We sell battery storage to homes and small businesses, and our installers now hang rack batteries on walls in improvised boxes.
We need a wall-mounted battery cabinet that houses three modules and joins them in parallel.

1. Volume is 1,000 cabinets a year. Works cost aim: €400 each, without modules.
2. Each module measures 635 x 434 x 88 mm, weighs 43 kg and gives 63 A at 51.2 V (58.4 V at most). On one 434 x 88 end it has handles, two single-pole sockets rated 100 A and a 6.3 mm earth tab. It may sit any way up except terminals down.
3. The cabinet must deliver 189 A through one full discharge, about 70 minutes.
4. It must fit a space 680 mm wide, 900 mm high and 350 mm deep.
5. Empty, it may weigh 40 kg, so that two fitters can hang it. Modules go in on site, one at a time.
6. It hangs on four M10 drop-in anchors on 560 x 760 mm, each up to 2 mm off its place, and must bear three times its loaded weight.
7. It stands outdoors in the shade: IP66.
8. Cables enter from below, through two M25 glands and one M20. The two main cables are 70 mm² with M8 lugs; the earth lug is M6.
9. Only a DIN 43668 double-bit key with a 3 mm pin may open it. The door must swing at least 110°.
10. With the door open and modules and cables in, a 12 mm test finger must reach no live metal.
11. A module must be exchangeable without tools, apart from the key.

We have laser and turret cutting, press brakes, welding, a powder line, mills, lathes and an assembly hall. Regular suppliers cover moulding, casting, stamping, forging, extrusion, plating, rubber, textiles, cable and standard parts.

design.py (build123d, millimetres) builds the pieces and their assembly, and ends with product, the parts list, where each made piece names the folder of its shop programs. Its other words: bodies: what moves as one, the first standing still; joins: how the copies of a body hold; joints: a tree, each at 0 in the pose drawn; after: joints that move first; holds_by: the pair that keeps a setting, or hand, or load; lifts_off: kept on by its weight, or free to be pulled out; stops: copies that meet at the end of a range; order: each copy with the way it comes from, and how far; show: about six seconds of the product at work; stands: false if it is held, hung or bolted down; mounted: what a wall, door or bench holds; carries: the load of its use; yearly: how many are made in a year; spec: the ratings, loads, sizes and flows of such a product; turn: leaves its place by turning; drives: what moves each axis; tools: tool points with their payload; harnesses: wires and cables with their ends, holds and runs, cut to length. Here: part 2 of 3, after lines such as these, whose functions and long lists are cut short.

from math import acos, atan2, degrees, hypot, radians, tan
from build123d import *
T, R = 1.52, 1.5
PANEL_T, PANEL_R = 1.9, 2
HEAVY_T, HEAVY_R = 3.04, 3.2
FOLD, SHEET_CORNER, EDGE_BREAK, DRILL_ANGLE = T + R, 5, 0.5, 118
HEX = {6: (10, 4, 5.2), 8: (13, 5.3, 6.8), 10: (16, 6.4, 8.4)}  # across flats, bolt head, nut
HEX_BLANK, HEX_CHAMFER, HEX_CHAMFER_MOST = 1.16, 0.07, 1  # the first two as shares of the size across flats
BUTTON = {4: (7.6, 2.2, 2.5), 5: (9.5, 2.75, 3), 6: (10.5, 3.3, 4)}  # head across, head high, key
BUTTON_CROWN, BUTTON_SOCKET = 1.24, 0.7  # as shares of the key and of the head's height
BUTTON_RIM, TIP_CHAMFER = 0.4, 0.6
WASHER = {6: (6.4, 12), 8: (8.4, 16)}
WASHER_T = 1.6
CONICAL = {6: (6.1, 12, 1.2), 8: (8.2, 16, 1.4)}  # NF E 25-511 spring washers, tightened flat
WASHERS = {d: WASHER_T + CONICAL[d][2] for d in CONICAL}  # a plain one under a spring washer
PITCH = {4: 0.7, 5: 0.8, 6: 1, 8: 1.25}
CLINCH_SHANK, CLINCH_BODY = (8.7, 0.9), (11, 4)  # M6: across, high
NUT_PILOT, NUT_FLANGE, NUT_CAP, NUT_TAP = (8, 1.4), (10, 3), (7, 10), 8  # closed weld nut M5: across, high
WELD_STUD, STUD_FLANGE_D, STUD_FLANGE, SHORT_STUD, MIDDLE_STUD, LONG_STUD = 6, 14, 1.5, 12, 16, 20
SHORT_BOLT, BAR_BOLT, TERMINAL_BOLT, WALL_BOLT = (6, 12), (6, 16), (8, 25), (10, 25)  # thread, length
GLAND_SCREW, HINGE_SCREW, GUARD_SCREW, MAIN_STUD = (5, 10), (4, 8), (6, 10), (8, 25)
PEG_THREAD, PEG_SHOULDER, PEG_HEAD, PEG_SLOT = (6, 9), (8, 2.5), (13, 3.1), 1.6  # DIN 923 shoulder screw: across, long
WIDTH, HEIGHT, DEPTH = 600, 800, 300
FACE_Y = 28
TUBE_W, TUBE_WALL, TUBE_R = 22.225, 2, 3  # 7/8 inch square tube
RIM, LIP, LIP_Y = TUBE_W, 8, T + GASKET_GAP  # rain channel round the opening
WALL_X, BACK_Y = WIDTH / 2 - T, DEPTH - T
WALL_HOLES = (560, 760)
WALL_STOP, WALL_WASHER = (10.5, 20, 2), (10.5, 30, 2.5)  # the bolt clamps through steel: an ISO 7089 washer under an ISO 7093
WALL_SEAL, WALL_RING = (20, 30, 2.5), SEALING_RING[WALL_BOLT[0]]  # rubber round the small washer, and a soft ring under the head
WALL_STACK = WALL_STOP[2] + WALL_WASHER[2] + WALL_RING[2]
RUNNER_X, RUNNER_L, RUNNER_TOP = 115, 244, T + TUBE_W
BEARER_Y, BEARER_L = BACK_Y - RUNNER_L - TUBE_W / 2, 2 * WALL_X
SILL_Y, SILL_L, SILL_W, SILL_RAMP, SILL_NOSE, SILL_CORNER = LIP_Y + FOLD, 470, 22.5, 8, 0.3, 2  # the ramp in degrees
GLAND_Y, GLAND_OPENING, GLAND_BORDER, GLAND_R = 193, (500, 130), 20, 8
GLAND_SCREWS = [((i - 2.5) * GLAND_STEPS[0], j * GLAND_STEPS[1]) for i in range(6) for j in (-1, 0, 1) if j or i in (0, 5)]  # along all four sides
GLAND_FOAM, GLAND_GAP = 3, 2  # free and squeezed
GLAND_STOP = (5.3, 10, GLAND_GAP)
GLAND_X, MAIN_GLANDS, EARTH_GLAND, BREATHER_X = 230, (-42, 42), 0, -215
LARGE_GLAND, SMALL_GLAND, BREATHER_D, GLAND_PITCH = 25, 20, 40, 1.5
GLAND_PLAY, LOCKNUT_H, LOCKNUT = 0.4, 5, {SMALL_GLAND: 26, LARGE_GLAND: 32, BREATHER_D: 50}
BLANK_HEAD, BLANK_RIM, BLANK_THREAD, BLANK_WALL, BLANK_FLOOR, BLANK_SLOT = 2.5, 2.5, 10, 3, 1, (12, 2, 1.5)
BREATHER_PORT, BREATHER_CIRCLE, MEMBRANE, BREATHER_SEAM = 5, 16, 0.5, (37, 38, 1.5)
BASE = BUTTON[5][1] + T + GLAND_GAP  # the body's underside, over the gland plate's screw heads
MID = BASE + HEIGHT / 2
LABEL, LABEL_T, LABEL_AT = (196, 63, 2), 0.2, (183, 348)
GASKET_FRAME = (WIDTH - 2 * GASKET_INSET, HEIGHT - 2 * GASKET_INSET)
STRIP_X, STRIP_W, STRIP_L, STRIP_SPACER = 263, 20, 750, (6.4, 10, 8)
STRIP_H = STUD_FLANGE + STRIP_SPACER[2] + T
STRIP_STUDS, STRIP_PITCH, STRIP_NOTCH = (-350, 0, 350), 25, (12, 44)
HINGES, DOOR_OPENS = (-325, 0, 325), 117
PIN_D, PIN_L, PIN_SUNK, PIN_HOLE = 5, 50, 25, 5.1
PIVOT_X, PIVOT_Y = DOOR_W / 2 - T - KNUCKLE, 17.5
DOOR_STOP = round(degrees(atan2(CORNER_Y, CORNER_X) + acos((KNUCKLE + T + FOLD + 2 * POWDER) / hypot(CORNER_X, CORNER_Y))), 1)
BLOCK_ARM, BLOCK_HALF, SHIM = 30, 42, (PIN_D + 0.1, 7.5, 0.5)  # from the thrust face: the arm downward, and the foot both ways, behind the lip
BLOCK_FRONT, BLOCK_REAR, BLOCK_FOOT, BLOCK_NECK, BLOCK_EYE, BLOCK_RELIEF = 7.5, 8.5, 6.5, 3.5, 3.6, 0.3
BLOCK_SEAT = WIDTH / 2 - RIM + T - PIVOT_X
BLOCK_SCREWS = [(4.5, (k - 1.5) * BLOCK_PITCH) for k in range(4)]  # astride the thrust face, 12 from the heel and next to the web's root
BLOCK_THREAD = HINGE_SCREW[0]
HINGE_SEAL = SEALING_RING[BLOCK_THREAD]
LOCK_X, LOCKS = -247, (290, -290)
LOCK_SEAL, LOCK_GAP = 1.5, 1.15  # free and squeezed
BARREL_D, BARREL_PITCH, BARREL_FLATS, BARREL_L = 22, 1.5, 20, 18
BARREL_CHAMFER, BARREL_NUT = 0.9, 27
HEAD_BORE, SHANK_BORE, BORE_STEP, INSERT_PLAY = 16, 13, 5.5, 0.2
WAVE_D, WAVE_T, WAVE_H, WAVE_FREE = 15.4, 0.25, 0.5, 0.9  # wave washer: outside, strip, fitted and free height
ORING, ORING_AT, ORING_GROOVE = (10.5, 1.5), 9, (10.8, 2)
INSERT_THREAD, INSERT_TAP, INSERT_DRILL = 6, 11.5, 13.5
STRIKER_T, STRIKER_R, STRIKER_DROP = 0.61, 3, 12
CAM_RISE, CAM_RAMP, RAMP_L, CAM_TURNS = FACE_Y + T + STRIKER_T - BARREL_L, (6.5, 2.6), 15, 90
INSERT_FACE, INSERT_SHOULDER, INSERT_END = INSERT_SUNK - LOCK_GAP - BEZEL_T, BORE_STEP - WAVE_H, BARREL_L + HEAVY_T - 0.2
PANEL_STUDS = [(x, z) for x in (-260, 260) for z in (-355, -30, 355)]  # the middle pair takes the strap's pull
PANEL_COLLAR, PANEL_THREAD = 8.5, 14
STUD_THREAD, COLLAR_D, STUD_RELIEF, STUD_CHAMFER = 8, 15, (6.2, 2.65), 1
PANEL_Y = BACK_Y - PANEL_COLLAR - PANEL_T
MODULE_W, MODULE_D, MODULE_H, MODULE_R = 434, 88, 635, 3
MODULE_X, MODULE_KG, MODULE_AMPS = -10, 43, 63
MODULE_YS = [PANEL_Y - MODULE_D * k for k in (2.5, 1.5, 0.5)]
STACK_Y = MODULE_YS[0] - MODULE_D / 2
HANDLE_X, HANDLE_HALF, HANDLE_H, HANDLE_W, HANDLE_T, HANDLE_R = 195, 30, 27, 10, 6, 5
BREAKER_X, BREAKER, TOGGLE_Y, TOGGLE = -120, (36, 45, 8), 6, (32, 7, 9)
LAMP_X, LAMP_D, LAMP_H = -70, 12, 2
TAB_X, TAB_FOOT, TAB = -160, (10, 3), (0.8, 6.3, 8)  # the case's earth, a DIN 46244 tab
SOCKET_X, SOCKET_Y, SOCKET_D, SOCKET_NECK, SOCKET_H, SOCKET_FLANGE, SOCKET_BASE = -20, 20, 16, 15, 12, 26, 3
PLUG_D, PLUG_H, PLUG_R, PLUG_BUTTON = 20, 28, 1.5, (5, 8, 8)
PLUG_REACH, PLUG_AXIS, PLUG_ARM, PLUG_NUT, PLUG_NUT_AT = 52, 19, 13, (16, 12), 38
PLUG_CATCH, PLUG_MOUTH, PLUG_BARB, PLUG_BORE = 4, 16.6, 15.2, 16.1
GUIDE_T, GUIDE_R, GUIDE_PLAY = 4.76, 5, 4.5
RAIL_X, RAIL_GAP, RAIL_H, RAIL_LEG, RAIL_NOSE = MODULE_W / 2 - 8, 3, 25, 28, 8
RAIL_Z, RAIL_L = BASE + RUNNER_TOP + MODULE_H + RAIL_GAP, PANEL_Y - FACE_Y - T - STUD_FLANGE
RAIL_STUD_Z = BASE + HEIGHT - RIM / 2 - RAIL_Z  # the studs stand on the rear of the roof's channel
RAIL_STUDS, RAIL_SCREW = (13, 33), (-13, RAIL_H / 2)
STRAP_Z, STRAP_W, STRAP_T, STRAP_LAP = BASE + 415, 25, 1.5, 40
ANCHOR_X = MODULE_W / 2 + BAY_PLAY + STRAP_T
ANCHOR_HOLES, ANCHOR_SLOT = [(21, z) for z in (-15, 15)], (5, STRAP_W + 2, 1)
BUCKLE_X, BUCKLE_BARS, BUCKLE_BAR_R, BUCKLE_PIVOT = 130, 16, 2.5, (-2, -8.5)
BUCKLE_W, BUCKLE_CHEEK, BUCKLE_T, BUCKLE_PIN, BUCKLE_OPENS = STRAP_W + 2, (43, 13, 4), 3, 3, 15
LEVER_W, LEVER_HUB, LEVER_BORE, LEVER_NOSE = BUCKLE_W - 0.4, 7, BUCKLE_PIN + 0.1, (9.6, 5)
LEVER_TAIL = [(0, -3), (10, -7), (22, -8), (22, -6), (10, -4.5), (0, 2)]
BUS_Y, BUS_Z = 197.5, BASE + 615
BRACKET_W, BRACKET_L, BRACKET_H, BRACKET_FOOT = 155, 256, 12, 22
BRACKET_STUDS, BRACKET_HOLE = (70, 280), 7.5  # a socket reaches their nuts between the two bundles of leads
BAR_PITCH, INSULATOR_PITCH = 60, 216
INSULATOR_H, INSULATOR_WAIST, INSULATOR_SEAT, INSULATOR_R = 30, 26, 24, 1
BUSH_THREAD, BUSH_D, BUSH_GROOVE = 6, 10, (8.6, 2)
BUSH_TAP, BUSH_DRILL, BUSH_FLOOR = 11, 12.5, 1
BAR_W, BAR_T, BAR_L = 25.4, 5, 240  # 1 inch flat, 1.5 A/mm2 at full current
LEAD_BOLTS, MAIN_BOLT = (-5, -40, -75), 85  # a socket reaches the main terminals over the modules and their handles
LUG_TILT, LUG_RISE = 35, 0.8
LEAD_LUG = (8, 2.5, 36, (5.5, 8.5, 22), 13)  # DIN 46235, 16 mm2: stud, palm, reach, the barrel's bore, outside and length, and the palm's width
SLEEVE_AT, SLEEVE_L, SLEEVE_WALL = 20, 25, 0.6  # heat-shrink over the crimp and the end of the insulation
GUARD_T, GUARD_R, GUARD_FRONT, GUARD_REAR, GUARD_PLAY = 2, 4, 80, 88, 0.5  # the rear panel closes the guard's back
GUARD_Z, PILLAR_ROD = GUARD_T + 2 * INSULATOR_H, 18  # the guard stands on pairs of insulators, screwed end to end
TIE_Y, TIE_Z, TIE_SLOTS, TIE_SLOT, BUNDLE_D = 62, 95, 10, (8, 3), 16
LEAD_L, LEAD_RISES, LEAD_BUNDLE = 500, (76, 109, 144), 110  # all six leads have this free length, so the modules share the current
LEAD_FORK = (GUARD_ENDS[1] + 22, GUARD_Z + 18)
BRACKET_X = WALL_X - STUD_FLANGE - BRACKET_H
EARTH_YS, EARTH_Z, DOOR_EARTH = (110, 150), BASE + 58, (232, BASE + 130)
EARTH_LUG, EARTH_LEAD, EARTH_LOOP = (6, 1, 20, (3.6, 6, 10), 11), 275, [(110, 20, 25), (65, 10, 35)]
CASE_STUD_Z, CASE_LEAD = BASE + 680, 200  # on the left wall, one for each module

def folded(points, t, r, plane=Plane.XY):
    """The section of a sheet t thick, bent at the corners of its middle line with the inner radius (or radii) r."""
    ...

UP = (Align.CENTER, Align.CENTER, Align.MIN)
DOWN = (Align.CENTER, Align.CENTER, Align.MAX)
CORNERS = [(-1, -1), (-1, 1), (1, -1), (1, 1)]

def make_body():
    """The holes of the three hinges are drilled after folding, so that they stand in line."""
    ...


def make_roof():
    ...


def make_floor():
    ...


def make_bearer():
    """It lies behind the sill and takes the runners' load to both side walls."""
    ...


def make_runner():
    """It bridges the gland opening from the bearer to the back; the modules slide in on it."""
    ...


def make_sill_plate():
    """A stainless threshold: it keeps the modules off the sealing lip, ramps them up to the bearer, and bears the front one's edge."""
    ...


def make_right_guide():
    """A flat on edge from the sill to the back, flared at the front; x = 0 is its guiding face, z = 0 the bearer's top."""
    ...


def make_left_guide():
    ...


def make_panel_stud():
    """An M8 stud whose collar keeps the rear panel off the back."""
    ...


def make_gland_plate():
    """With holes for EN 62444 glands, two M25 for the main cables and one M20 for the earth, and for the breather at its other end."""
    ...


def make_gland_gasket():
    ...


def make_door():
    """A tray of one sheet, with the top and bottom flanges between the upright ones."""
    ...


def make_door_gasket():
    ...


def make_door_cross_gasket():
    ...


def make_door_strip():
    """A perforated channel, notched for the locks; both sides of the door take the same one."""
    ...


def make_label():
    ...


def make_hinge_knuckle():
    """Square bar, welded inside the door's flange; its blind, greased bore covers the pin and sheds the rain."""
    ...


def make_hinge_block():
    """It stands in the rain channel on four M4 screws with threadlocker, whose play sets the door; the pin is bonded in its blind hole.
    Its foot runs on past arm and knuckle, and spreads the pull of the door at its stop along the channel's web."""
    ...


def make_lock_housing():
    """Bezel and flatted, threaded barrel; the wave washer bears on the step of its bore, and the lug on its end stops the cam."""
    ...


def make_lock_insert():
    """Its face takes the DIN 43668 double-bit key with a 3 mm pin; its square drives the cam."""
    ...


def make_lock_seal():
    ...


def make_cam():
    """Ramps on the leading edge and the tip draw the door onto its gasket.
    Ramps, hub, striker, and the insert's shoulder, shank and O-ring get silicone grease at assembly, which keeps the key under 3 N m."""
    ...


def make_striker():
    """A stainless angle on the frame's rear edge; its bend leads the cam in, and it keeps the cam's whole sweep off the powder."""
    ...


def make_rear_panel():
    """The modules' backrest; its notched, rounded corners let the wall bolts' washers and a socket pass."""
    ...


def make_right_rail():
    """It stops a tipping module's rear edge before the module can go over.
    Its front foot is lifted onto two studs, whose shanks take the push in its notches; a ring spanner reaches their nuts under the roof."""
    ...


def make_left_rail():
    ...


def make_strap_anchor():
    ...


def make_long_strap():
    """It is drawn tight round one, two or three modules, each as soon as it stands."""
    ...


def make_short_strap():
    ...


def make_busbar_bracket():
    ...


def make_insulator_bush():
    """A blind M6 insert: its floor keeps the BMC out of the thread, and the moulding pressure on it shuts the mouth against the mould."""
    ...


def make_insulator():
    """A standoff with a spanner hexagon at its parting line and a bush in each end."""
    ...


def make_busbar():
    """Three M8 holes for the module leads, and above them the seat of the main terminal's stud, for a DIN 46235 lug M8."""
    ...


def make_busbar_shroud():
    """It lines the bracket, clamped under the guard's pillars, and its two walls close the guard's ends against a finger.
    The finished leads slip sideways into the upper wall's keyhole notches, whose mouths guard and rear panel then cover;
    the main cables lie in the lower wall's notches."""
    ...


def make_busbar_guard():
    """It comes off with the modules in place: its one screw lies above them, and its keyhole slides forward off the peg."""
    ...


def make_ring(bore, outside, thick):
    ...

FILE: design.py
def hexagon(flats, high):
    with BuildPart() as blank:
        Cylinder(flats * HEX_BLANK / 2, high, align=UP)
        chamfer(blank.edges().filter_by(GeomType.CIRCLE), min(flats * HEX_CHAMFER, HEX_CHAMFER_MOST))
        with BuildSketch():
            RegularPolygon(flats / 2, 6, major_radius=False)
        extrude(amount=high, mode=Mode.INTERSECT)
    return blank.part


def make_nut(d, flats=None, high=None):
    with BuildPart() as nut:
        add(hexagon(flats or HEX[d][0], high or HEX[d][2]))
        Hole(d / 2)
    return nut.part


def make_bolt(d, length):
    with BuildPart() as bolt:
        Cylinder(d / 2, length, align=DOWN)
        chamfer(bolt.edges().sort_by(Axis.Z)[0], TIP_CHAMFER)
        add(hexagon(*HEX[d][:2]))
    return bolt.part


def make_button_screw(d, length):
    head, high, key = BUTTON[d]
    crown, rim = (key * BUTTON_CROWN / 2, high), (head / 2, BUTTON_RIM)
    with BuildPart() as screw:
        with BuildSketch(Plane.XZ):
            with BuildLine():
                Polyline(crown, (0, high), (0, -length), (d / 2 - EDGE_BREAK, -length), (d / 2, EDGE_BREAK - length), (d / 2, 0), (head / 2, 0), rim)
                RadiusArc(crown, rim, head / 2)
            make_face()
        revolve(axis=Axis.Z)
        with BuildSketch(Plane.XY.offset(high)):
            RegularPolygon(key / 2, 6, major_radius=False)
        extrude(amount=-BUTTON_SOCKET * high, mode=Mode.SUBTRACT)
    return screw.part


def make_guard_peg():
    with BuildPart() as peg:
        Cylinder(PEG_THREAD[0] / 2, PEG_THREAD[1], align=DOWN)
        Cylinder(PEG_SHOULDER[0] / 2, PEG_SHOULDER[1], align=UP)
        with Locations((0, 0, PEG_SHOULDER[1] + PEG_HEAD[1])):
            Cylinder(PEG_HEAD[0] / 2, PEG_HEAD[1], align=DOWN)
            rims = peg.edges().sort_by(Axis.Z)
            chamfer([rims[0], rims[-1]], EDGE_BREAK)
            Box(PEG_HEAD[0], PEG_SLOT, PEG_SLOT, align=DOWN, mode=Mode.SUBTRACT)
    return peg.part


def make_main_stud():
    """Clinched flush into the bar, so that it can't turn under its nut."""
    with BuildPart() as stud:
        Cylinder(MAIN_STUD[0] / 2, MAIN_STUD[1], align=UP)
        chamfer(stud.edges().sort_by(Axis.Z)[-1], TIP_CHAMFER)
    return stud.part


def make_clinch_nut():
    with BuildPart() as nut:
        Cylinder(CLINCH_BODY[0] / 2, CLINCH_BODY[1], align=UP)
        Cylinder(CLINCH_SHANK[0] / 2, CLINCH_SHANK[1], align=DOWN)
        Hole(SHORT_BOLT[0] / 2)
    return nut.part


def make_blind_nut():
    """Its ring weld and closed end keep out the water that creeps along the screw."""
    with BuildPart() as nut:
        Cylinder(NUT_CAP[0] / 2, NUT_CAP[1], align=UP)
        chamfer(nut.edges().sort_by(Axis.Z)[-1], EDGE_BREAK)
        Cylinder(NUT_FLANGE[0] / 2, NUT_FLANGE[1], align=UP)
        Cylinder(NUT_PILOT[0] / 2, NUT_PILOT[1], align=DOWN)
        with Locations((0, 0, NUT_TAP)):
            Cylinder(GLAND_SCREW[0] / 2, NUT_TAP + NUT_PILOT[1], align=DOWN, mode=Mode.SUBTRACT)
    return nut.part


def make_weld_stud(length):
    with BuildPart() as stud:
        Cylinder(WELD_STUD / 2, length, align=UP)
        chamfer(stud.edges().sort_by(Axis.Z)[-1], EDGE_BREAK)
        Cylinder(STUD_FLANGE_D / 2, STUD_FLANGE, align=UP)
    return stud.part


def make_pin():
    with BuildPart() as pin:
        Cylinder(PIN_D / 2, PIN_L, align=UP)
        chamfer(pin.edges().filter_by(GeomType.CIRCLE), EDGE_BREAK)
    return pin.part


def make_o_ring(bore, cord):
    with BuildPart() as ring:
        Torus((bore + cord) / 2, cord / 2)
    return ring.part


def make_blanking_plug(d):
    with BuildPart() as plug:
        Cylinder(d / 2 + BLANK_RIM, BLANK_HEAD, align=DOWN)
        Cylinder(d / 2, BLANK_THREAD, align=UP)
        with Locations((0, 0, BLANK_FLOOR)):
            Cylinder(d / 2 - BLANK_WALL, BLANK_THREAD, align=UP, mode=Mode.SUBTRACT)
        with Locations((0, 0, -BLANK_HEAD)):
            Box(*BLANK_SLOT, align=UP, mode=Mode.SUBTRACT)
    return plug.part


def make_breather():
    """A membrane behind its ports evens the pressure and keeps out water; a cell's vent gas lifts the whole disc and leaves downward."""
    with BuildPart() as breather:
        add(make_blanking_plug(BREATHER_D))
        with Locations((0, 0, -BLANK_HEAD)):
            add(make_ring(*BREATHER_SEAM), mode=Mode.SUBTRACT)
        with Locations((0, 0, BLANK_FLOOR - MEMBRANE)):
            with PolarLocations(BREATHER_CIRCLE / 2, 4, 45):
                Cylinder(BREATHER_PORT / 2, BLANK_HEAD + BLANK_FLOOR, align=DOWN, mode=Mode.SUBTRACT)
    return breather.part


def make_pillar_rod():
    with BuildPart() as rod:
        Cylinder(BUSH_THREAD / 2, PILLAR_ROD, align=DOWN)
    return rod.part


def make_lug(stud, palm, reach, barrel, wide):
    """A crimp lug; its palm lies on z = 0 and its cable leaves along +x."""
    (hole, neck), (bore, outside, length) = WASHER[stud], barrel
    with BuildPart() as lug:
        with BuildSketch():
            Circle(wide / 2)
            Polygon((0, -wide / 2), (neck / 2, -wide / 2), (neck, -outside / 3), (neck, outside / 3), (neck / 2, wide / 2), (0, wide / 2), align=None)
            Circle(hole / 2, mode=Mode.SUBTRACT)
        extrude(amount=palm)
        with Locations(Plane((reach, 0, outside / 2 + LUG_RISE), z_dir=(1, 0, 0))):
            Cylinder(outside / 2, length, align=DOWN)
            Cylinder(bore / 2, reach - neck - palm, align=DOWN, mode=Mode.SUBTRACT)
    return lug.part


def make_lug_sleeve():
    """Shrunk onto the lead lug's barrel; its colour tells the bar's pole."""
    barrel = LEAD_LUG[3][1]
    return make_ring(barrel, barrel + 2 * SLEEVE_WALL, SLEEVE_L)


def make_buckle_frame():
    with BuildPart() as frame:
        with BuildSketch(Plane.XY.offset(BUCKLE_W / 2), Plane.XY.offset(-BUCKLE_W / 2 - BUCKLE_T)):
            RectangleRounded(*BUCKLE_CHEEK, align=(Align.CENTER, Align.MAX))
        extrude(amount=BUCKLE_T)
        with Locations([(x, -STRAP_T - BUCKLE_BAR_R) for x in (-BUCKLE_BARS, BUCKLE_BARS)]):
            Cylinder(BUCKLE_BAR_R, BUCKLE_W)
        with Locations(BUCKLE_PIVOT):
            Cylinder(BUCKLE_PIN / 2, BUCKLE_W)
    return frame.part


def make_buckle_lever():
    """Sprung so that its nose bites the webbing; a thumb on its tail frees it."""
    reach, thick = LEVER_NOSE
    with BuildPart() as lever:
        with BuildSketch():
            Circle(LEVER_HUB / 2)
            SlotCenterPoint((-reach / 2, 0), (-reach, 0), thick)
            Polygon(*LEVER_TAIL, align=None)
            Circle(LEVER_BORE / 2, mode=Mode.SUBTRACT)
        extrude(amount=LEVER_W / 2, both=True)
    return lever.part


def make_module():
    """A battery module, terminals up: case, handles, two-pole breaker, lamp, earth tab and two sockets."""
    handle = [(s * HANDLE_HALF, MODULE_H + z) for s, z in ((-1, 0), (-1, HANDLE_H), (1, HANDLE_H), (1, 0))]
    with BuildPart() as module:
        with BuildSketch():
            RectangleRounded(MODULE_W, MODULE_D, MODULE_R)
        extrude(amount=MODULE_H)
        for x in (-HANDLE_X, HANDLE_X):
            extrude(folded(handle, HANDLE_T, HANDLE_R, Plane.YZ.offset(x)), HANDLE_W / 2, both=True)
        with Locations((BREAKER_X, 0, MODULE_H)):
            Box(*BREAKER, align=UP)
            with Locations((0, TOGGLE_Y, BREAKER[2])):
                Box(*TOGGLE, align=UP)
        with Locations((LAMP_X, 0, MODULE_H)):
            Cylinder(LAMP_D / 2, LAMP_H, align=UP)
        with Locations((TAB_X, 0, MODULE_H + TAB_FOOT[1])):
            Cylinder(TAB_FOOT[0] / 2, TAB_FOOT[1], align=DOWN)
            Box(*TAB, align=UP)
        with Locations([(SOCKET_X, y, MODULE_H + SOCKET_BASE) for y in (-SOCKET_Y, SOCKET_Y)]):
            Box(SOCKET_FLANGE, SOCKET_FLANGE, SOCKET_BASE, align=DOWN)
            Cylinder(SOCKET_NECK / 2, PLUG_CATCH, align=UP)
            with Locations((0, 0, PLUG_CATCH)):
                Cylinder(SOCKET_D / 2, SOCKET_H - PLUG_CATCH, align=UP)
    return module.part


def make_plug():
    """A right-angle single-pole plug, crimped to its lead, that latches under the socket's collar; the button frees it.
    The modules' maker fits unkeyed 100 A sockets, so both poles take this shape and colour tells them apart."""
    with BuildPart() as plug:
        Cylinder(PLUG_D / 2, PLUG_H, align=UP)
        fillet(plug.edges().sort_by(Axis.Z)[-1], PLUG_R)
        with Locations(Plane((0, 0, PLUG_AXIS), z_dir=(1, 0, 0))):
            Cylinder(PLUG_ARM / 2, PLUG_REACH, align=UP)
            with Locations((0, 0, PLUG_NUT_AT)):
                Cylinder(PLUG_NUT[0] / 2, PLUG_NUT[1], align=UP)
        with Locations((-PLUG_D / 2, 0, PLUG_AXIS)):
            Box(*PLUG_BUTTON)
        Cone(PLUG_MOUTH / 2, PLUG_BARB / 2, PLUG_CATCH, align=UP, mode=Mode.SUBTRACT)
        with Locations((0, 0, PLUG_CATCH)):
            Cylinder(PLUG_BORE / 2, SOCKET_H - PLUG_CATCH, align=UP, mode=Mode.SUBTRACT)
    return plug.part


# Places

LEFT, RIGHT, FRONT, REAR, BELOW, ABOVE = (-1, 0, 0), (1, 0, 0), (0, -1, 0), (0, 1, 0), (0, 0, -1), (0, 0, 1)


def seat(point, way, x=None):
    """A place whose z points that way."""
    return Location(Plane(point, x_dir=x, z_dir=way))


def lifted(places, height):
    return [place * Pos(0, 0, height) for place in places]


def flipped(places, height=0):
    return [place * Rot(180, 0, 0) for place in lifted(places, height)]


runners = [Pos(x, BACK_Y - RUNNER_L / 2, BASE + T + TUBE_W / 2) for x in (-RUNNER_X, RUNNER_X)]
guides = [Pos(MODULE_X + s * (MODULE_W / 2 + GUIDE_PLAY), 0, BASE + RUNNER_TOP) for s in (-1, 1)]
gland_plate_at = Pos(0, GLAND_Y, BASE - GLAND_GAP - T)
gland_screws = [gland_plate_at * Pos(x, y) for x, y in GLAND_SCREWS]
main_glands = [gland_plate_at * Pos(GLAND_X, y) for y in MAIN_GLANDS]
earth_gland, breather_at = gland_plate_at * Pos(GLAND_X, EARTH_GLAND), gland_plate_at * Pos(BREATHER_X, 0)
wall_holes = [seat((sx * WALL_HOLES[0] / 2, BACK_Y, MID + sz * WALL_HOLES[1] / 2), FRONT) for sx, sz in CORNERS]
panel_studs = [seat((x, BACK_Y, MID + z), FRONT) for x, z in PANEL_STUDS]
earth_studs = [seat((WALL_X, EARTH_YS[0], EARTH_Z), LEFT, ABOVE), seat((DOOR_EARTH[0], T, DOOR_EARTH[1]), REAR, ABOVE),
               seat((WALL_X, EARTH_YS[1], EARTH_Z), LEFT), *(seat((-WALL_X, y, CASE_STUD_Z), RIGHT, ABOVE) for y in MODULE_YS)]
earth_lugs = lifted(earth_studs[:2] + earth_studs[3:], STUD_FLANGE)  # the third stud is the site's
earth_washers = [stud * Pos(0, 0, STUD_FLANGE + EARTH_LUG[1] * (k != 2)) for k, stud in enumerate(earth_studs)]

hinges = [Pos(PIVOT_X, PIVOT_Y, MID + z) for z in HINGES]
hinge_screws = [hinge * seat((BLOCK_SEAT - T, y, z), LEFT) for hinge in hinges for y, z in BLOCK_SCREWS]
locks = [seat((LOCK_X, 0, MID + z), REAR, LEFT) for z in LOCKS]
strikers = [seat((RIM - WIDTH / 2, FACE_Y + T, MID + z - STRIKER_DROP), REAR, LEFT) for z in LOCKS]
upright_gaskets = [seat((s * GASKET_FRAME[0] / 2, T, MID), REAR, (0, 0, s)) for s in (-1, 1)]
cross_gaskets = [seat((0, T, MID + s * GASKET_FRAME[1] / 2), REAR, (-s, 0, 0)) for s in (-1, 1)]
strips = [Pos(-STRIP_X, T, MID), Pos(STRIP_X, T, MID) * Rot(0, 180, 0)]
strip_studs = [seat((x, T, MID + z), REAR) for x in (-STRIP_X, STRIP_X) for z in STRIP_STUDS]

modules = [Pos(MODULE_X, y, BASE + RUNNER_TOP) for y in MODULE_YS]
red_plugs, black_plugs = ([module * Pos(SOCKET_X, y, MODULE_H + SOCKET_BASE) for module in modules] for y in (-SOCKET_Y, SOCKET_Y))
anchors = [Pos(MODULE_X - ANCHOR_X, PANEL_Y, STRAP_Z) * Rot(0, 180, 0), Pos(MODULE_X + ANCHOR_X, PANEL_Y, STRAP_Z)]
anchor_screws = [anchor * seat((x, 0, z), FRONT) for anchor in anchors for x, z in ANCHOR_HOLES]
rails = [Pos(MODULE_X + s * RAIL_X, PANEL_Y, RAIL_Z) for s in (-1, 1)]
rail_studs = [seat((MODULE_X + s * (RAIL_X + x), FACE_Y + T, RAIL_Z + RAIL_STUD_Z), REAR) for s in (-1, 1) for x in RAIL_STUDS]
rail_screws = [seat((MODULE_X + s * (RAIL_X + RAIL_SCREW[0]), PANEL_Y, RAIL_Z + RAIL_SCREW[1]), FRONT) for s in (-1, 1)]
buckle_at = Pos(BUCKLE_X, STACK_Y, STRAP_Z)
lever_at = buckle_at * Pos(*BUCKLE_PIVOT)

bus_at = seat((BRACKET_X, BUS_Y, BUS_Z), LEFT, FRONT)  # the middle of the bracket's face
bracket_studs = [bus_at * Pos(sx * BRACKET_STUDS[0] / 2, sy * BRACKET_STUDS[1] / 2, BRACKET_X - WALL_X) for sx, sy in CORNERS]
bar_posts = [bus_at * Pos(sx * BAR_PITCH / 2, sy * INSULATOR_PITCH / 2) for sx, sy in CORNERS]
pillars = [bus_at * Pos(0, s * INSULATOR_PITCH / 2) for s in (-1, 1)]
insulators = bar_posts + lifted(pillars, GUARD_T) + lifted(pillars, GUARD_T + INSULATOR_H)
bars = [bus_at * Pos(s * BAR_PITCH / 2, 0, INSULATOR_H) for s in (1, -1)]  # plus in front, minus behind
# The leads lie on the bars' wall side, and leave the other free for the main cables
lead_bolts = flipped([bar * Pos(0, y) * Rot(0, 0, 90 - s * LUG_TILT) for bar, s in zip(bars, (1, -1)) for y in LEAD_BOLTS], BAR_T)
main_studs = [bar * Pos(0, MAIN_BOLT) for bar in bars]
lead_lugs = lifted(lead_bolts, BAR_T)
sleeves = [lug * seat((SLEEVE_AT, 0, LEAD_LUG[3][1] / 2 + LUG_RISE), RIGHT) for lug in lead_lugs]
terminals = lifted(lead_lugs, LEAD_LUG[1]) + lifted(main_studs, BAR_T)

if __name__ == "__main__":

    def copies(places, piece):
        return [place * piece for place in places]

    washer = {d: make_ring(*WASHER[d], WASHER_T) for d in WASHER}
    spring_washer = {d: make_ring(*CONICAL[d]) for d in CONICAL}
    nut = {d: make_nut(d) for d in WASHER}

    assembly = Compound(children=[
        Pos(0, 0, MID) * make_body(),  # Body-1
        Pos(0, 0, BASE + HEIGHT) * make_roof(),  # Roof-1
        Pos(0, 0, BASE) * make_floor(),  # Floor-1
        Pos(0, BEARER_Y, BASE + T + TUBE_W / 2) * Rot(0, 0, 90) * make_bearer(),  # Bearer-1
        *copies(runners, make_runner()),  # Runner
        guides[0] * make_left_guide(),  # Left guide-1
        guides[1] * make_right_guide(),  # Right guide-1
        Pos(MODULE_X, SILL_Y, BASE + RIM) * make_sill_plate(),  # Sill plate-1
        *copies(panel_studs, make_panel_stud()),  # Panel stud
        *copies(bracket_studs, make_weld_stud(SHORT_STUD)),  # Bracket stud
        *copies(lifted(wall_holes, (WALL_STOP[2] - WALL_SEAL[2]) / 2), make_ring(*WALL_SEAL)),  # Wall seal
        *copies(wall_holes, make_ring(*WALL_STOP)),  # Wall stop washer
        *copies(lifted(wall_holes, WALL_STOP[2]), make_ring(*WALL_WASHER)),  # Wall washer
        *copies(lifted(wall_holes, WALL_STACK - WALL_RING[2]), make_ring(*WALL_RING)),  # Wall sealing washer
        *copies(lifted(wall_holes, WALL_STACK), make_bolt(*WALL_BOLT)),  # Wall bolt

        gland_plate_at * make_gland_plate(),  # Gland plate-1
        gland_plate_at * Pos(0, 0, T - (GLAND_FOAM - GLAND_GAP) / 2) * make_gland_gasket(),  # Gland gasket-1
        *copies(lifted(gland_screws, T), make_ring(*GLAND_STOP)),  # Gasket stop
        *copies(lifted(gland_screws, 2 * T + GLAND_GAP), make_blind_nut()),  # Floor weld nut
        *copies(flipped(gland_screws), make_button_screw(*GLAND_SCREW)),  # Gland plate screw
        *copies(main_glands, make_blanking_plug(LARGE_GLAND)),  # Blanking plug M25
        *copies(lifted(main_glands, T), make_nut(LARGE_GLAND, LOCKNUT[LARGE_GLAND], LOCKNUT_H)),  # Locknut M25
        earth_gland * make_blanking_plug(SMALL_GLAND),  # Blanking plug M20-1
        breather_at * make_breather(),  # Breather-1
        earth_gland * Pos(0, 0, T) * make_nut(SMALL_GLAND, LOCKNUT[SMALL_GLAND], LOCKNUT_H),  # Locknut M20-1
        breather_at * Pos(0, 0, T) * make_nut(BREATHER_D, LOCKNUT[BREATHER_D], LOCKNUT_H),  # Locknut M40-1

        Pos(0, 0, MID) * make_door(),  # Door-1
        *copies(upright_gaskets, make_door_gasket()),  # Door gasket
        *copies(cross_gaskets, make_door_cross_gasket()),  # Door cross gasket
        seat((LABEL_AT[0], 0, MID + LABEL_AT[1]), FRONT, RIGHT) * make_label(),  # Label-1
        *copies(strips, make_door_strip()),  # Door strip
        *copies(strip_studs, make_weld_stud(LONG_STUD)),  # Strip stud
        *copies(lifted(strip_studs, STUD_FLANGE), make_ring(*STRIP_SPACER)),  # Strip spacer
        *copies(lifted(strip_studs, STRIP_H), spring_washer[6]),  # Strip spring washer
        *copies(lifted(strip_studs, STRIP_H + CONICAL[6][2]), nut[6]),  # Strip nut

        *copies(lifted(hinges, SHIM[2]), make_hinge_knuckle()),  # Hinge knuckle
        *copies(hinges, make_hinge_block()),  # Hinge block
        *copies(lifted(hinges, -PIN_SUNK), make_pin()),  # Hinge pin
        *copies(hinges, make_ring(*SHIM)),  # Hinge shim
        *copies(hinge_screws, make_ring(*HINGE_SEAL)),  # Hinge sealing washer
        *copies(lifted(hinge_screws, HINGE_SEAL[2]), make_button_screw(*HINGE_SCREW)),  # Hinge screw

        *copies(locks, make_lock_housing()),  # Lock housing
        *copies(lifted(locks, -(LOCK_SEAL + LOCK_GAP) / 2), make_lock_seal()),  # Lock seal
        *copies(lifted(locks, T), make_nut(BARREL_D, BARREL_NUT, LOCKNUT_H)),  # Lock nut
        *copies(locks, make_lock_insert()),  # Lock insert
        *copies(lifted(locks, ORING_AT), make_o_ring(*ORING)),  # Lock O-ring
        *copies(lifted(locks, INSERT_SHOULDER), make_ring(SHANK_BORE, WAVE_D, WAVE_H)),  # Lock wave washer
        *copies(lifted(locks, BARREL_L), make_cam()),  # Cam
        *copies(lifted(locks, BARREL_L + HEAVY_T), washer[6]),  # Cam washer
        *copies(lifted(locks, BARREL_L + HEAVY_T + WASHER_T), spring_washer[6]),  # Cam spring washer
        *copies(lifted(locks, BARREL_L + HEAVY_T + WASHERS[6]), make_bolt(*SHORT_BOLT)),  # Cam screw
        *copies(strikers, make_striker()),  # Striker

        Pos(0, PANEL_Y, MID) * make_rear_panel(),  # Rear panel-1
        *copies(lifted(panel_studs, PANEL_COLLAR + PANEL_T), washer[8]),  # Panel washer
        *copies(lifted(panel_studs, PANEL_COLLAR + PANEL_T + WASHER_T), nut[8]),  # Panel nut
        *copies(flipped(anchor_screws + rail_screws, -PANEL_T), make_clinch_nut()),  # Panel clinch nut
        *copies(anchors, make_strap_anchor()),  # Strap anchor
        *copies(lifted(anchor_screws, HEAVY_T), spring_washer[6]),  # Anchor spring washer
        *copies(lifted(anchor_screws, HEAVY_T + CONICAL[6][2]), make_bolt(*SHORT_BOLT)),  # Anchor screw
        rails[0] * make_left_rail(),  # Left rail-1
        rails[1] * make_right_rail(),  # Right rail-1
        *copies(rail_studs, make_weld_stud(MIDDLE_STUD)),  # Rail stud
        *copies(lifted(rail_studs, STUD_FLANGE + HEAVY_T), washer[6]),  # Rail washer
        *copies(lifted(rail_studs, STUD_FLANGE + HEAVY_T + WASHER_T) + lifted(rail_screws, HEAVY_T), spring_washer[6]),  # Rail spring washer
        *copies(lifted(rail_studs, STUD_FLANGE + HEAVY_T + WASHERS[6]), nut[6]),  # Rail nut
        *copies(lifted(rail_screws, HEAVY_T + CONICAL[6][2]), make_bolt(*SHORT_BOLT)),  # Rail screw
        Pos(MODULE_X, STACK_Y, STRAP_Z) * make_long_strap(),  # Long strap-1
        Pos(MODULE_X, STACK_Y, STRAP_Z) * make_short_strap(),  # Short strap-1
        buckle_at * make_buckle_frame(),  # Buckle frame-1
        lever_at * make_buckle_lever(),  # Buckle lever-1
        *copies(modules, make_module()),  # Battery module

        bus_at * Pos(0, 0, -BRACKET_H) * make_busbar_bracket(),  # Busbar bracket-1
        *copies(lifted(bracket_studs, STUD_FLANGE + T), washer[6]),  # Bracket washer
        *copies(lifted(bracket_studs, STUD_FLANGE + T + WASHER_T), nut[6]),  # Bracket nut
        bus_at * make_busbar_shroud(),  # Busbar shroud-1
        *copies(insulators, make_insulator()),  # Insulator
        *copies(insulators + flipped(insulators, INSULATOR_H), make_insulator_bush()),  # Insulator bush
        *copies(flipped(bar_posts + pillars, -T), spring_washer[6]),  # Insulator spring washer
        *copies(flipped(bar_posts + pillars, -T - CONICAL[6][2]), make_bolt(*SHORT_BOLT)),  # Insulator screw
        *copies(bars, make_busbar()),  # Busbar
        *copies(lifted(bar_posts, INSULATOR_H + BAR_T), washer[6]),  # Busbar washer
        *copies(lifted(bar_posts, INSULATOR_H + BAR_T + WASHER_T), spring_washer[6]),  # Busbar spring washer
        *copies(lifted(bar_posts, INSULATOR_H + BAR_T + WASHERS[6]), make_bolt(*BAR_BOLT)),  # Busbar screw
        *copies(flipped(lead_bolts), washer[8]),  # Terminal head washer
        *copies(flipped(lead_bolts, -WASHER_T), make_bolt(*TERMINAL_BOLT)),  # Terminal bolt
        *copies(main_studs, make_main_stud()),  # Main stud
        *copies(lead_lugs, make_lug(*LEAD_LUG)),  # Lead lug
        *copies(sleeves[:3], make_lug_sleeve()),  # Red sleeve
        *copies(sleeves[3:], make_lug_sleeve()),  # Black sleeve
        *copies(terminals, washer[8]),  # Terminal washer
        *copies(lifted(terminals, WASHER_T), spring_washer[8]),  # Terminal spring washer
        *copies(lifted(terminals, WASHERS[8]), nut[8]),  # Terminal nut
        *copies(lifted(pillars, GUARD_T + INSULATOR_H + PILLAR_ROD / 2), make_pillar_rod()),  # Pillar rod
        bus_at * Pos(0, 0, GUARD_Z) * make_busbar_guard(),  # Busbar guard-1
        pillars[0] * Pos(0, 0, GUARD_Z) * make_guard_peg(),  # Guard peg-1
        pillars[1] * Pos(0, 0, GUARD_Z + GUARD_T) * make_button_screw(*GUARD_SCREW),  # Guard screw-1
        *copies(red_plugs, make_plug()),  # Red plug
        *copies(black_plugs, make_plug()),  # Black plug

        *copies(earth_studs, make_weld_stud(MIDDLE_STUD)),  # Earth stud
        *copies(earth_lugs, make_lug(*EARTH_LUG)),  # Earth lug
        *copies(earth_washers, washer[6]),  # Earth washer
        *copies(lifted(earth_washers, WASHER_T), spring_washer[6]),  # Earth spring washer
        *copies(lifted(earth_washers, WASHERS[6]), nut[6]),  # Earth nut
    ])


# The product


def each(piece, count):
    return [f"{piece}-{k + 1}" for k in range(count)]


def point(place, x=0, y=0, z=0):
    return [round(v, 3) for v in (place * Pos(x, y, z)).position]


def heading(place):
    return [round(v, 4) for v in place.x_axis.direction]


def made(folder, material, finish, **more):
    return {"folder": folder, "material": material, "finish": finish, **more}


def bought(name, material, finish, grams, **more):
    return {"bought": name, "material": material, "finish": finish, "grams": grams, **more}


def thread(male, d, pitch, start, end):
    return {"male": male, "d": d, "pitch": pitch, "from": [0, 0, start], "to": [0, 0, end]}


def by(sizes):
    return " x ".join(f"{size:g}" for size in sizes)


def screw(standard, size, **more):
    return {"bought": f"{standard} M{size[0]}x{size[1]}", **more}


def weld_stud(length, grams):
    return bought(f"weld stud M{WELD_STUD}x{length} with a {STUD_FLANGE_D} mm flange", "mild steel S235", "copper", grams,
                  threads=[thread(True, WELD_STUD, PITCH[WELD_STUD], STUD_FLANGE, length)])


def put(names, way, travel=40):
    return {"put": [names] if isinstance(names, str) else names, "from": way, "travel": travel}


def lug_end(on, drawn, place, lug):
    stud, _, reach, barrel, _ = lug
    return {"on": on, "drawn": drawn, "by": f"ring M{stud}", "at": point(place, reach, 0, barrel[1] / 2 + LUG_RISE), "out": heading(place)}


def module_leads(pole):
    """The three leads of one pole: from their lugs up to a tie through shroud and bracket, out through the shroud's notch, and down to the plugs.
    They are laid and tied on the bench, while the bracket's back is open; only the plugs wait for the modules."""
    net, colour, plugs, side = [("BAT+", "red", red_plugs, 1), ("BAT-", "black", black_plugs, -1)][pole]
    holds = {"tie": {"tie": "Busbar shroud-1", "at": point(bus_at, side * TIE_Y, TIE_Z, GUARD_T + BUNDLE_D / 2), "along": ABOVE},
             "fork": {"at": point(bus_at, side * TIE_Y, *LEAD_FORK), "along": LEFT}}
    ends, runs, wires = {}, [{"via": ["tie", LEAD_BUNDLE, "fork"], "cover": "ties"}], []
    for k, plug in enumerate(plugs):
        n = 3 * pole + k
        ends[f"lug{k + 1}"] = lug_end(f"Busbar-{pole + 1}", f"Lead lug-{n + 1}", lead_lugs[n], LEAD_LUG)
        ends[f"plug{k + 1}"] = {"on": f"Battery module-{k + 1}", "drawn": f"{colour.title()} plug-{k + 1}", "by": "bullet",
                                "at": point(plug, PLUG_REACH, 0, PLUG_AXIS), "out": heading(plug), "amps": 100, "mm2": 16, "keyed": "by colour",
                                "after": f"{colour.title()} plug-{k + 1}"}
        runs += [[f"lug{k + 1}", LEAD_RISES[k], "tie"], ["fork", LEAD_L - LEAD_BUNDLE - LEAD_RISES[k], f"plug{k + 1}"]]
        wires.append([net, f"lug{k + 1}.1", f"plug{k + 1}.1", f"16 mm2 silicone {colour}", MODULE_AMPS])
    return {"name": f"{colour.title()} leads", "after": "Busbar screw-1", "ends": ends, "holds": holds, "runs": runs, "wires": wires}


def case_lead(k):
    """It bonds that module's steel case to its own stud on the left wall; its latching receptacle is pushed onto the case's tab."""
    ends = {"wall": lug_end(f"Earth stud-{k + 3}", f"Earth lug-{k + 2}", earth_lugs[k + 1], EARTH_LUG),
            "case": {"on": f"Battery module-{k}", "by": f"spade {TAB[1]}", "at": point(modules[k - 1], TAB_X, 0, MODULE_H + TAB_FOOT[1]), "out": ABOVE}}
    return {"name": f"Module earth lead {k}", "after": "Guard screw-1", "ends": ends, "runs": [["wall", CASE_LEAD, "case"]],
            "wires": [["PE", "wall.1", "case.1", "6 mm2 flex green-yellow"]]}


def stacked(use, pieces, numbers, way):
    """Washers, nuts and the like go on one after the other, at all these places."""
    return [put([f"{use} {piece}-{k}" for k in numbers], way) for piece in pieces]


def lock_steps(k):
    return [
        {"group": f"insert {k}", "steps": [{"put": [f"Lock insert-{k}"]}, put(f"Lock wave washer-{k}", REAR), put(f"Lock O-ring-{k}", REAR)]},
        put(f"@insert {k}", FRONT), put(f"Cam-{k}", REAR), *(put(f"Cam {piece}-{k}", REAR) for piece in ("washer", "spring washer", "screw")),
    ]


def hinge_steps(k):
    return [{"group": f"hinge {k}", "steps": [{"put": [f"Hinge block-{k}"]}, put(f"Hinge pin-{k}", ABOVE), put(f"Hinge shim-{k}", ABOVE)]},
            put(f"@hinge {k}", RIGHT)]


def wall_bolt_steps(k):
    """Each bolt goes in through the opening and sideways behind the frame, the lower ones over the guides; a socket and ratchet work inside the frame."""
    sx, sz = CORNERS[k - 1]
    return [{"group": f"wall bolt {k}", "steps": [{"put": [f"Wall bolt-{k}"]}, *(put(f"Wall {piece}-{k}", REAR) for piece in ("sealing washer", "washer", "stop washer", "seal"))]},
            {"put": [f"@wall bolt {k}"], "path": [[0, -45, 0], [-100 * sx, 0, 110 if sz < 0 else -20], [0, -WAY_IN, 0]]}]


def strap_steps(k, webbing):
    """The webbing's loop is sewn round its anchor on the bench; the anchor goes in before any module."""
    return [{"group": f"strap {k}", "steps": [{"put": [f"Strap anchor-{k}"]}, {"put": [webbing], "in_place": "threaded"}]}, put(f"@strap {k}", FRONT, WAY_IN)]


def insulator_steps(*numbers):
    for k in numbers:
        bushes = [put(f"Insulator bush-{k}", RIGHT), put(f"Insulator bush-{k + len(insulators)}", LEFT)]  # moulded in
        yield {"group": f"insulator {k}", "steps": [{"put": [f"Insulator-{k}"]}, *bushes]}
        yield put(f"@insulator {k}", LEFT, GUARD_Z + 10)


def bar_steps(bar, colour, bolts):
    """The main stud is clinched in; the lugs of one pole are sleeved and bolted to their bar."""
    steps = [{"put": [f"Busbar-{bar}"]}, put(f"Main stud-{bar}", RIGHT), *stacked("Terminal", ("head washer", "bolt"), bolts, LEFT)]
    for k, sleeve in zip(bolts, each(f"{colour} sleeve", 3)):  # each lead comes with its lug and plug crimped on
        steps += [{"group": f"lug {k}", "steps": [{"put": [f"Lead lug-{k}"]}, put(sleeve, heading(lead_lugs[k - 1]))]}, put(f"@lug {k}", RIGHT)]
    steps += [*stacked("Terminal", NUT_STACK, bolts, RIGHT), *stacked("Terminal", NUT_STACK, [len(lead_bolts) + bar], LEFT)]
    return [{"group": f"bar {bar}", "steps": steps}, put(f"@bar {bar}", LEFT, GUARD_Z)]


GREY = "#d5dedd paint"  # RAL 7035 polyester powder
LOCK_NAMES = {1: "upper lock", 2: "lower lock"}
NUT_STACK = ("washer", "spring washer", "nut")
GUIDES = ["Left guide-1", "Right guide-1"]
HUNG_AT = DOOR_OPENS - 2
WAY_IN = DEPTH + 20  # from before the opening to the back
OVER_GUIDES = [[0, -PANEL_THREAD - 1, 0], [0, 0, 9], [0, -WAY_IN, 0]]  # over the guides, down behind them and onto the panel's studs
UNDER_FRAME = [[0, MIDDLE_STUD, 0], [0, 0, -40], [0, -WAY_IN, 0]]  # under the frame's upper edge and the rails' front feet, up behind them and forward

product = {
    "name": "Wall-mount battery cabinet",
    "yearly": 1000,
    "pieces": {
        "Body": made("body", "steel DC01", GREY),
        "Roof": made("roof", "steel DC01", GREY),
        "Floor": made("floor", "steel DC01", GREY),
        "Bearer": made("bearer", "mild steel S235", GREY),
        "Runner": made("runner", "mild steel S235", GREY),
        "Left guide": made("left_guide", "mild steel S235", GREY),
        "Right guide": made("right_guide", "mild steel S235", GREY),
        "Sill plate": made("sill_plate", "stainless steel 304", "stainless steel"),

        "Panel stud": made("panel_stud", "mild steel S235", GREY,
                           threads=[thread(True, STUD_THREAD, PITCH[STUD_THREAD], PANEL_COLLAR + STUD_RELIEF[1], PANEL_COLLAR + PANEL_THREAD)]),
        "Gland plate": made("gland_plate", "steel DC01", GREY),
        "Gland gasket": made("gland_gasket", "foam", "black rubber"),  # closed-cell EPDM
        "Door": made("door", "steel DC01", GREY),
        "Door gasket": made("door_gasket", "foam", "black rubber"),  # closed-cell EPDM
        "Door cross gasket": made("door_cross_gasket", "foam", "black rubber"),  # closed-cell EPDM
        "Label": made("label", "PET", "#e0e3e6 plastic"),
        "Door strip": made("door_strip", "steel DC01", "#b9a640 zinc plate"),
        "Hinge knuckle": made("hinge_knuckle", "mild steel S235", GREY),
        "Hinge block": made("hinge_block", "aluminium 6061-T6", "anodised aluminium", threads=[
            {"male": False, "d": BLOCK_THREAD, "pitch": PITCH[BLOCK_THREAD], "from": [BLOCK_SEAT, y, z], "to": [BLOCK_SEAT + BLOCK_FOOT, y, z]}
            for y, z in BLOCK_SCREWS]),
        "Lock housing": made("lock_housing", "PA6-GF30", "black plastic", threads=[thread(True, BARREL_D, BARREL_PITCH, -LOCK_GAP, BARREL_L)]),
        "Lock insert": made("lock_insert", "zinc", "chrome", threads=[thread(False, INSERT_THREAD, PITCH[INSERT_THREAD], INSERT_END, INSERT_END - INSERT_TAP)]),
        "Lock seal": made("lock_seal", "rubber EPDM", "black rubber"),
        "Cam": made("cam", "mild steel S235", "zinc steel"),
        "Striker": made("striker", "stainless steel 304", "stainless steel"),
        "Rear panel": made("rear_panel", "galvanised steel DX51D", "zinc steel"),
        "Strap anchor": made("strap_anchor", "mild steel S235", "zinc steel"),
        "Left rail": made("left_rail", "mild steel S235", "zinc steel"),
        "Right rail": made("right_rail", "mild steel S235", "zinc steel"),
        "Long strap": made("long_strap", "fabric", "#1673c4 fabric"),
        "Short strap": made("short_strap", "fabric", "#1673c4 fabric"),
        "Busbar bracket": made("busbar_bracket", "galvanised steel DX51D", "zinc steel"),
        "Insulator": made("insulator", "BMC", "#9c1820 plastic"),
        "Insulator bush": made("insulator_bush", "brass C360", "brass", threads=[thread(False, BUSH_THREAD, PITCH[BUSH_THREAD], 0, BUSH_TAP)]),
        "Busbar": made("busbar", "copper ETP", "tin"),
        "Busbar shroud": made("busbar_shroud", "PC V0", "clear"),
        "Busbar guard": made("busbar_guard", "PC V0", "clear"),

        "Battery module": bought("LiFePO4 battery module 51.2 V 3.8 kWh, 2U, with BMS protection, thermistor and two-pole 63 A breaker",
                                 "steel DC01", "dark grey paint", MODULE_KG * 1000, prop=True),
        "Red plug": bought("single-pole battery plug 100 A, right angle, red", "PA6", "#c0202a plastic", 32),
        "Black plug": bought("single-pole battery plug 100 A, right angle, black", "PA6", "black plastic", 32),
        "Lead lug": bought("tubular cable lug 16 mm2 M8", "copper", "tin", 12),
        "Red sleeve": bought(f"polyolefin heat-shrink sleeve 12.7 x {SLEEVE_L}, red", "LDPE", "#c0202a plastic", 0.4),
        "Black sleeve": bought(f"polyolefin heat-shrink sleeve 12.7 x {SLEEVE_L}, black", "LDPE", "black plastic", 0.4),
        "Earth lug": bought("ring cable lug 6 mm2 M6", "copper", "tin", 3),
        "Buckle frame": bought("sprung cam buckle for 25 mm webbing", "zinc", "#b8453c paint", 30),
        "Buckle lever": bought("sprung cam buckle for 25 mm webbing", "zinc", "#b8453c paint", 20),
        **{f"Blanking plug M{d}": bought(f"blanking plug M{d} x 1.5 with sealing lip, IP68", "PA6", "light grey plastic", 4,
                                         threads=[thread(True, d, GLAND_PITCH, 0, BLANK_THREAD)]) for d in (SMALL_GLAND, LARGE_GLAND)},
        **{f"Locknut M{d}": bought(f"gland locknut M{d} x 1.5", "PA6", "light grey plastic", grams,
                                   threads=[thread(False, d, GLAND_PITCH, 0, LOCKNUT_H)]) for d, grams in ((SMALL_GLAND, 2), (LARGE_GLAND, 2), (BREATHER_D, 5))},
        "Lock nut": bought(f"thin nut M{BARREL_D} x {BARREL_PITCH}, {BARREL_NUT} across flats", "mild steel S235", "zinc steel", 10,
                           threads=[thread(False, BARREL_D, BARREL_PITCH, 0, LOCKNUT_H)]),
        "Lock wave washer": bought(f"wave spring washer {SHANK_BORE} x {WAVE_D} x {WAVE_T}, free height {WAVE_FREE}",
                                   "stainless spring steel 301", "stainless steel", 0.13, flexible=True),
        "Lock O-ring": {"bought": f"ORING {ORING[0]}x{ORING[1]}"},
        "Hinge shim": bought(f"thrust washer {by(SHIM)}", "phosphor bronze", "bronze", 0.13),
        "Strip spacer": bought(f"spacer sleeve {by(STRIP_SPACER)}", "mild steel S235", "zinc steel", 3),
        "Hinge pin": {"bought": f"ISO2338 {PIN_D}x{PIN_L}", "finish": "stainless steel"},
        "Bracket stud": weld_stud(SHORT_STUD, 4),
        "Earth stud": weld_stud(MIDDLE_STUD, 5),
        "Strip stud": weld_stud(LONG_STUD, 6),
        "Rail stud": weld_stud(MIDDLE_STUD, 5),
        "Floor weld nut": bought("closed weld nut M5 with pilot and ring projection", "mild steel S235", GREY, 3,
                                 threads=[thread(False, GLAND_SCREW[0], PITCH[GLAND_SCREW[0]], -NUT_PILOT[1], NUT_TAP)]),
        "Gasket stop": bought(f"spacer ring {by(GLAND_STOP)}", "stainless steel 304", "stainless steel", 0.9),
        "Breather": bought("flat battery breather M40 x 1.5 with sealing lip, ePTFE membrane and a relief disc that opens at 1.5 kPa, IP68", "PA6", "black plastic", 12,
                           threads=[thread(True, BREATHER_D, GLAND_PITCH, 0, BLANK_THREAD)]),
        "Wall seal": bought(f"EPDM sealing washer {by(WALL_SEAL)}", "rubber EPDM", "black rubber", 1.1),
        "Wall stop washer": {"bought": "ISO7089 M10", "finish": "stainless steel"},
        "Wall sealing washer": bought("soft aluminium sealing ring DIN 7603 A 10 x 16", "aluminium 1050-H14", "aluminium", 0.3),
        "Wall washer": bought(f"large washer {by(WALL_WASHER)}", "stainless steel 304", "stainless steel", 12),
        "Wall bolt": screw("ISO4017", WALL_BOLT, finish="stainless steel"),
        "Hinge sealing washer": bought("soft aluminium sealing ring DIN 7603 A 4 x 8", "aluminium 1050-H14", "aluminium", 0.1),
        "Panel clinch nut": {"bought": "CLINCH M6"},
        "Gland plate screw": screw("ISO7380", GLAND_SCREW, finish="stainless steel"),
        "Hinge screw": screw("ISO7380", HINGE_SCREW, finish="stainless steel"),
        "Pillar rod": {"bought": f"ROD M6x{PILLAR_ROD}"},
        "Guard screw": bought(f"nylon button head screw M{by(GUARD_SCREW)}", "PA6", "black plastic", 0.5,
                              threads=[thread(True, BUSH_THREAD, PITCH[BUSH_THREAD], 0, -GUARD_SCREW[1])]),
        "Guard peg": bought(f"nylon shoulder screw DIN 923 M{PEG_THREAD[0]} x {PEG_SHOULDER[1]}", "PA6", "black plastic", 0.9,
                            threads=[thread(True, BUSH_THREAD, PITCH[BUSH_THREAD], 0, -PEG_THREAD[1])]),
        "Main stud": screw("STUD", MAIN_STUD),
        **{f"{use} screw": screw("ISO4017", SHORT_BOLT) for use in ("Insulator", "Cam", "Anchor", "Rail")},
        "Busbar screw": screw("ISO4017", BAR_BOLT),
        "Terminal bolt": screw("ISO4017", TERMINAL_BOLT),
        **{f"{use} nut": {"bought": "ISO4032 M6"} for use in ("Strip", "Bracket", "Earth", "Rail")},
        **{f"{use} nut": {"bought": "ISO4032 M8"} for use in ("Panel", "Terminal")},
        **{f"{use} washer": {"bought": "ISO7089 M6"} for use in ("Cam", "Bracket", "Busbar", "Earth", "Rail")},
        **{f"{use} washer": {"bought": "ISO7089 M8"} for use in ("Panel", "Terminal", "Terminal head")},
        **{f"{use} spring washer": bought(f"conical spring washer M{d}, NF E 25-511 Z", "spring steel", "zinc steel", grams)
           for d, grams, uses in ((6, 0.8, ("Cam", "Anchor", "Insulator", "Busbar", "Earth", "Strip", "Rail")), (8, 1.6, ("Terminal",))) for use in uses},
    },
    "bodies": {
        "cabinet": ["Body-1"],
        "door": ["Door-1", *each("Door gasket", 2), *each("Door cross gasket", 2), "Label-1", *each("Door strip", 2), *each("Hinge knuckle", 3),
                 *(name for piece in ("Strip stud", "Strip spacer", "Strip spring washer", "Strip nut") for name in each(piece, 6)),
                 *(name for piece in ("Lock housing", "Lock seal", "Lock nut", "Lock wave washer") for name in each(piece, 2)),
                 *(f"Earth {piece}-2" for piece in ("stud", "washer", "lug", "spring washer", "nut"))],
        **{name: [f"{piece}-{k}" for piece in ("Lock insert", "Lock O-ring", "Cam", "Cam washer", "Cam spring washer", "Cam screw")] for k, name in LOCK_NAMES.items()},
        "buckle lever": ["Buckle lever-1"],
    },
    "joins": [
        # continuous MIG seams round roof and floor, stitches on the tubes, fillets on guides and hinge knuckles, stud and projection welds
        *([name, "Body-1", "weld"] for name in ["Roof-1", "Floor-1", *each("Panel stud", 6), *each("Bracket stud", 4), *(f"Earth stud-{k}" for k in (1, 3, 4, 5, 6))]),
        *([name, to, "weld"] for name in ["Bearer-1", *each("Runner", 2)] for to in ("Floor-1", "Body-1")),
        *([name, "Bearer-1", "weld"] for name in each("Runner", 2)),
        *([name, to, "weld"] for name in GUIDES for to in ("Bearer-1", "Floor-1", "Body-1")),
        *([name, "Door-1", "weld"] for name in [*each("Hinge knuckle", 3), *each("Strip stud", 6), "Earth stud-2"]),
        *([name, "Floor-1", "weld"] for name in each("Floor weld nut", len(GLAND_SCREWS))),
        *([name, "Roof-1", "weld"] for name in each("Rail stud", 4)),
        *([name, "Rear panel-1", "press"] for name in each("Panel clinch nut", 6)),  # clinched: the sheet flows into their grooves
        *([stud, bar, "press"] for stud, bar in zip(each("Main stud", 2), each("Busbar", 2))),  # clinched likewise
        *([pin, block, "glue"] for pin, block in zip(each("Hinge pin", 3), each("Hinge block", 3))),  # retaining compound
        *([name, "Door-1", "glue"] for name in [*each("Door gasket", 2), *each("Door cross gasket", 2), "Label-1"]),
        *([upright, cross, "glue"] for upright in each("Door gasket", 2) for cross in each("Door cross gasket", 2)),
        *([name, "Body-1", "glue"] for name in each("Striker", 2)), ["Sill plate-1", "Floor-1", "glue"],
        *([module, runner, "rests"] for module in each("Battery module", 3) for runner in each("Runner", 2)),
        *(["Battery module-1", name, "rests"] for name in ("Bearer-1", "Sill plate-1")),
        *([insulator, bush, "overmould"] for insulator, bush in zip(each("Insulator", len(insulators)) * 2, each("Insulator bush", 2 * len(insulators)))),
        *([sleeve, lug, "press"] for sleeve, lug in zip(each("Red sleeve", 3) + each("Black sleeve", 3), each("Lead lug", 6))),  # shrunk on by heat
        *([plug, module, "snap"] for colour in ("Red", "Black") for plug, module in zip(each(f"{colour} plug", 3), each("Battery module", 3))),
    ],
    "joints": [
        {"name": "door", "type": "hinge", "on": "cabinet", "moves": "door", "at": point(hinges[1]), "axis": ABOVE, "range": [0, DOOR_STOP],
         "after": {name: CAM_TURNS for name in LOCK_NAMES.values()}, "holds_by": "hand", "lifts_off": True},
        *({"name": name, "type": "hinge", "on": "door", "moves": name, "at": point(locks[k - 1], z=ORING_AT), "axis": FRONT, "range": [0, CAM_TURNS],
           "holds_by": [f"Lock wave washer-{k}", f"Lock insert-{k}"]} for k, name in LOCK_NAMES.items()),
        {"name": "buckle", "type": "hinge", "on": "cabinet", "moves": "buckle lever", "at": point(lever_at), "axis": ABOVE, "range": [0, BUCKLE_OPENS],
         "holds_by": ["Buckle frame-1", "Buckle lever-1"]},
    ],
    "stops": [
        {"joint": "door", "at": DOOR_STOP, "between": ["Door-1", "Body-1"]},
        {"joint": "door", "at": 0, "between": ["Door gasket-1", "Body-1"]},  # the gasket touches 3 earlier, and the cams draw the door to 0
        *({"joint": name, "at": angle, "between": [f"Cam-{k}", f"Lock housing-{k}"]} for k, name in LOCK_NAMES.items() for angle in (0, CAM_TURNS)),
    ],
    "drives": [],
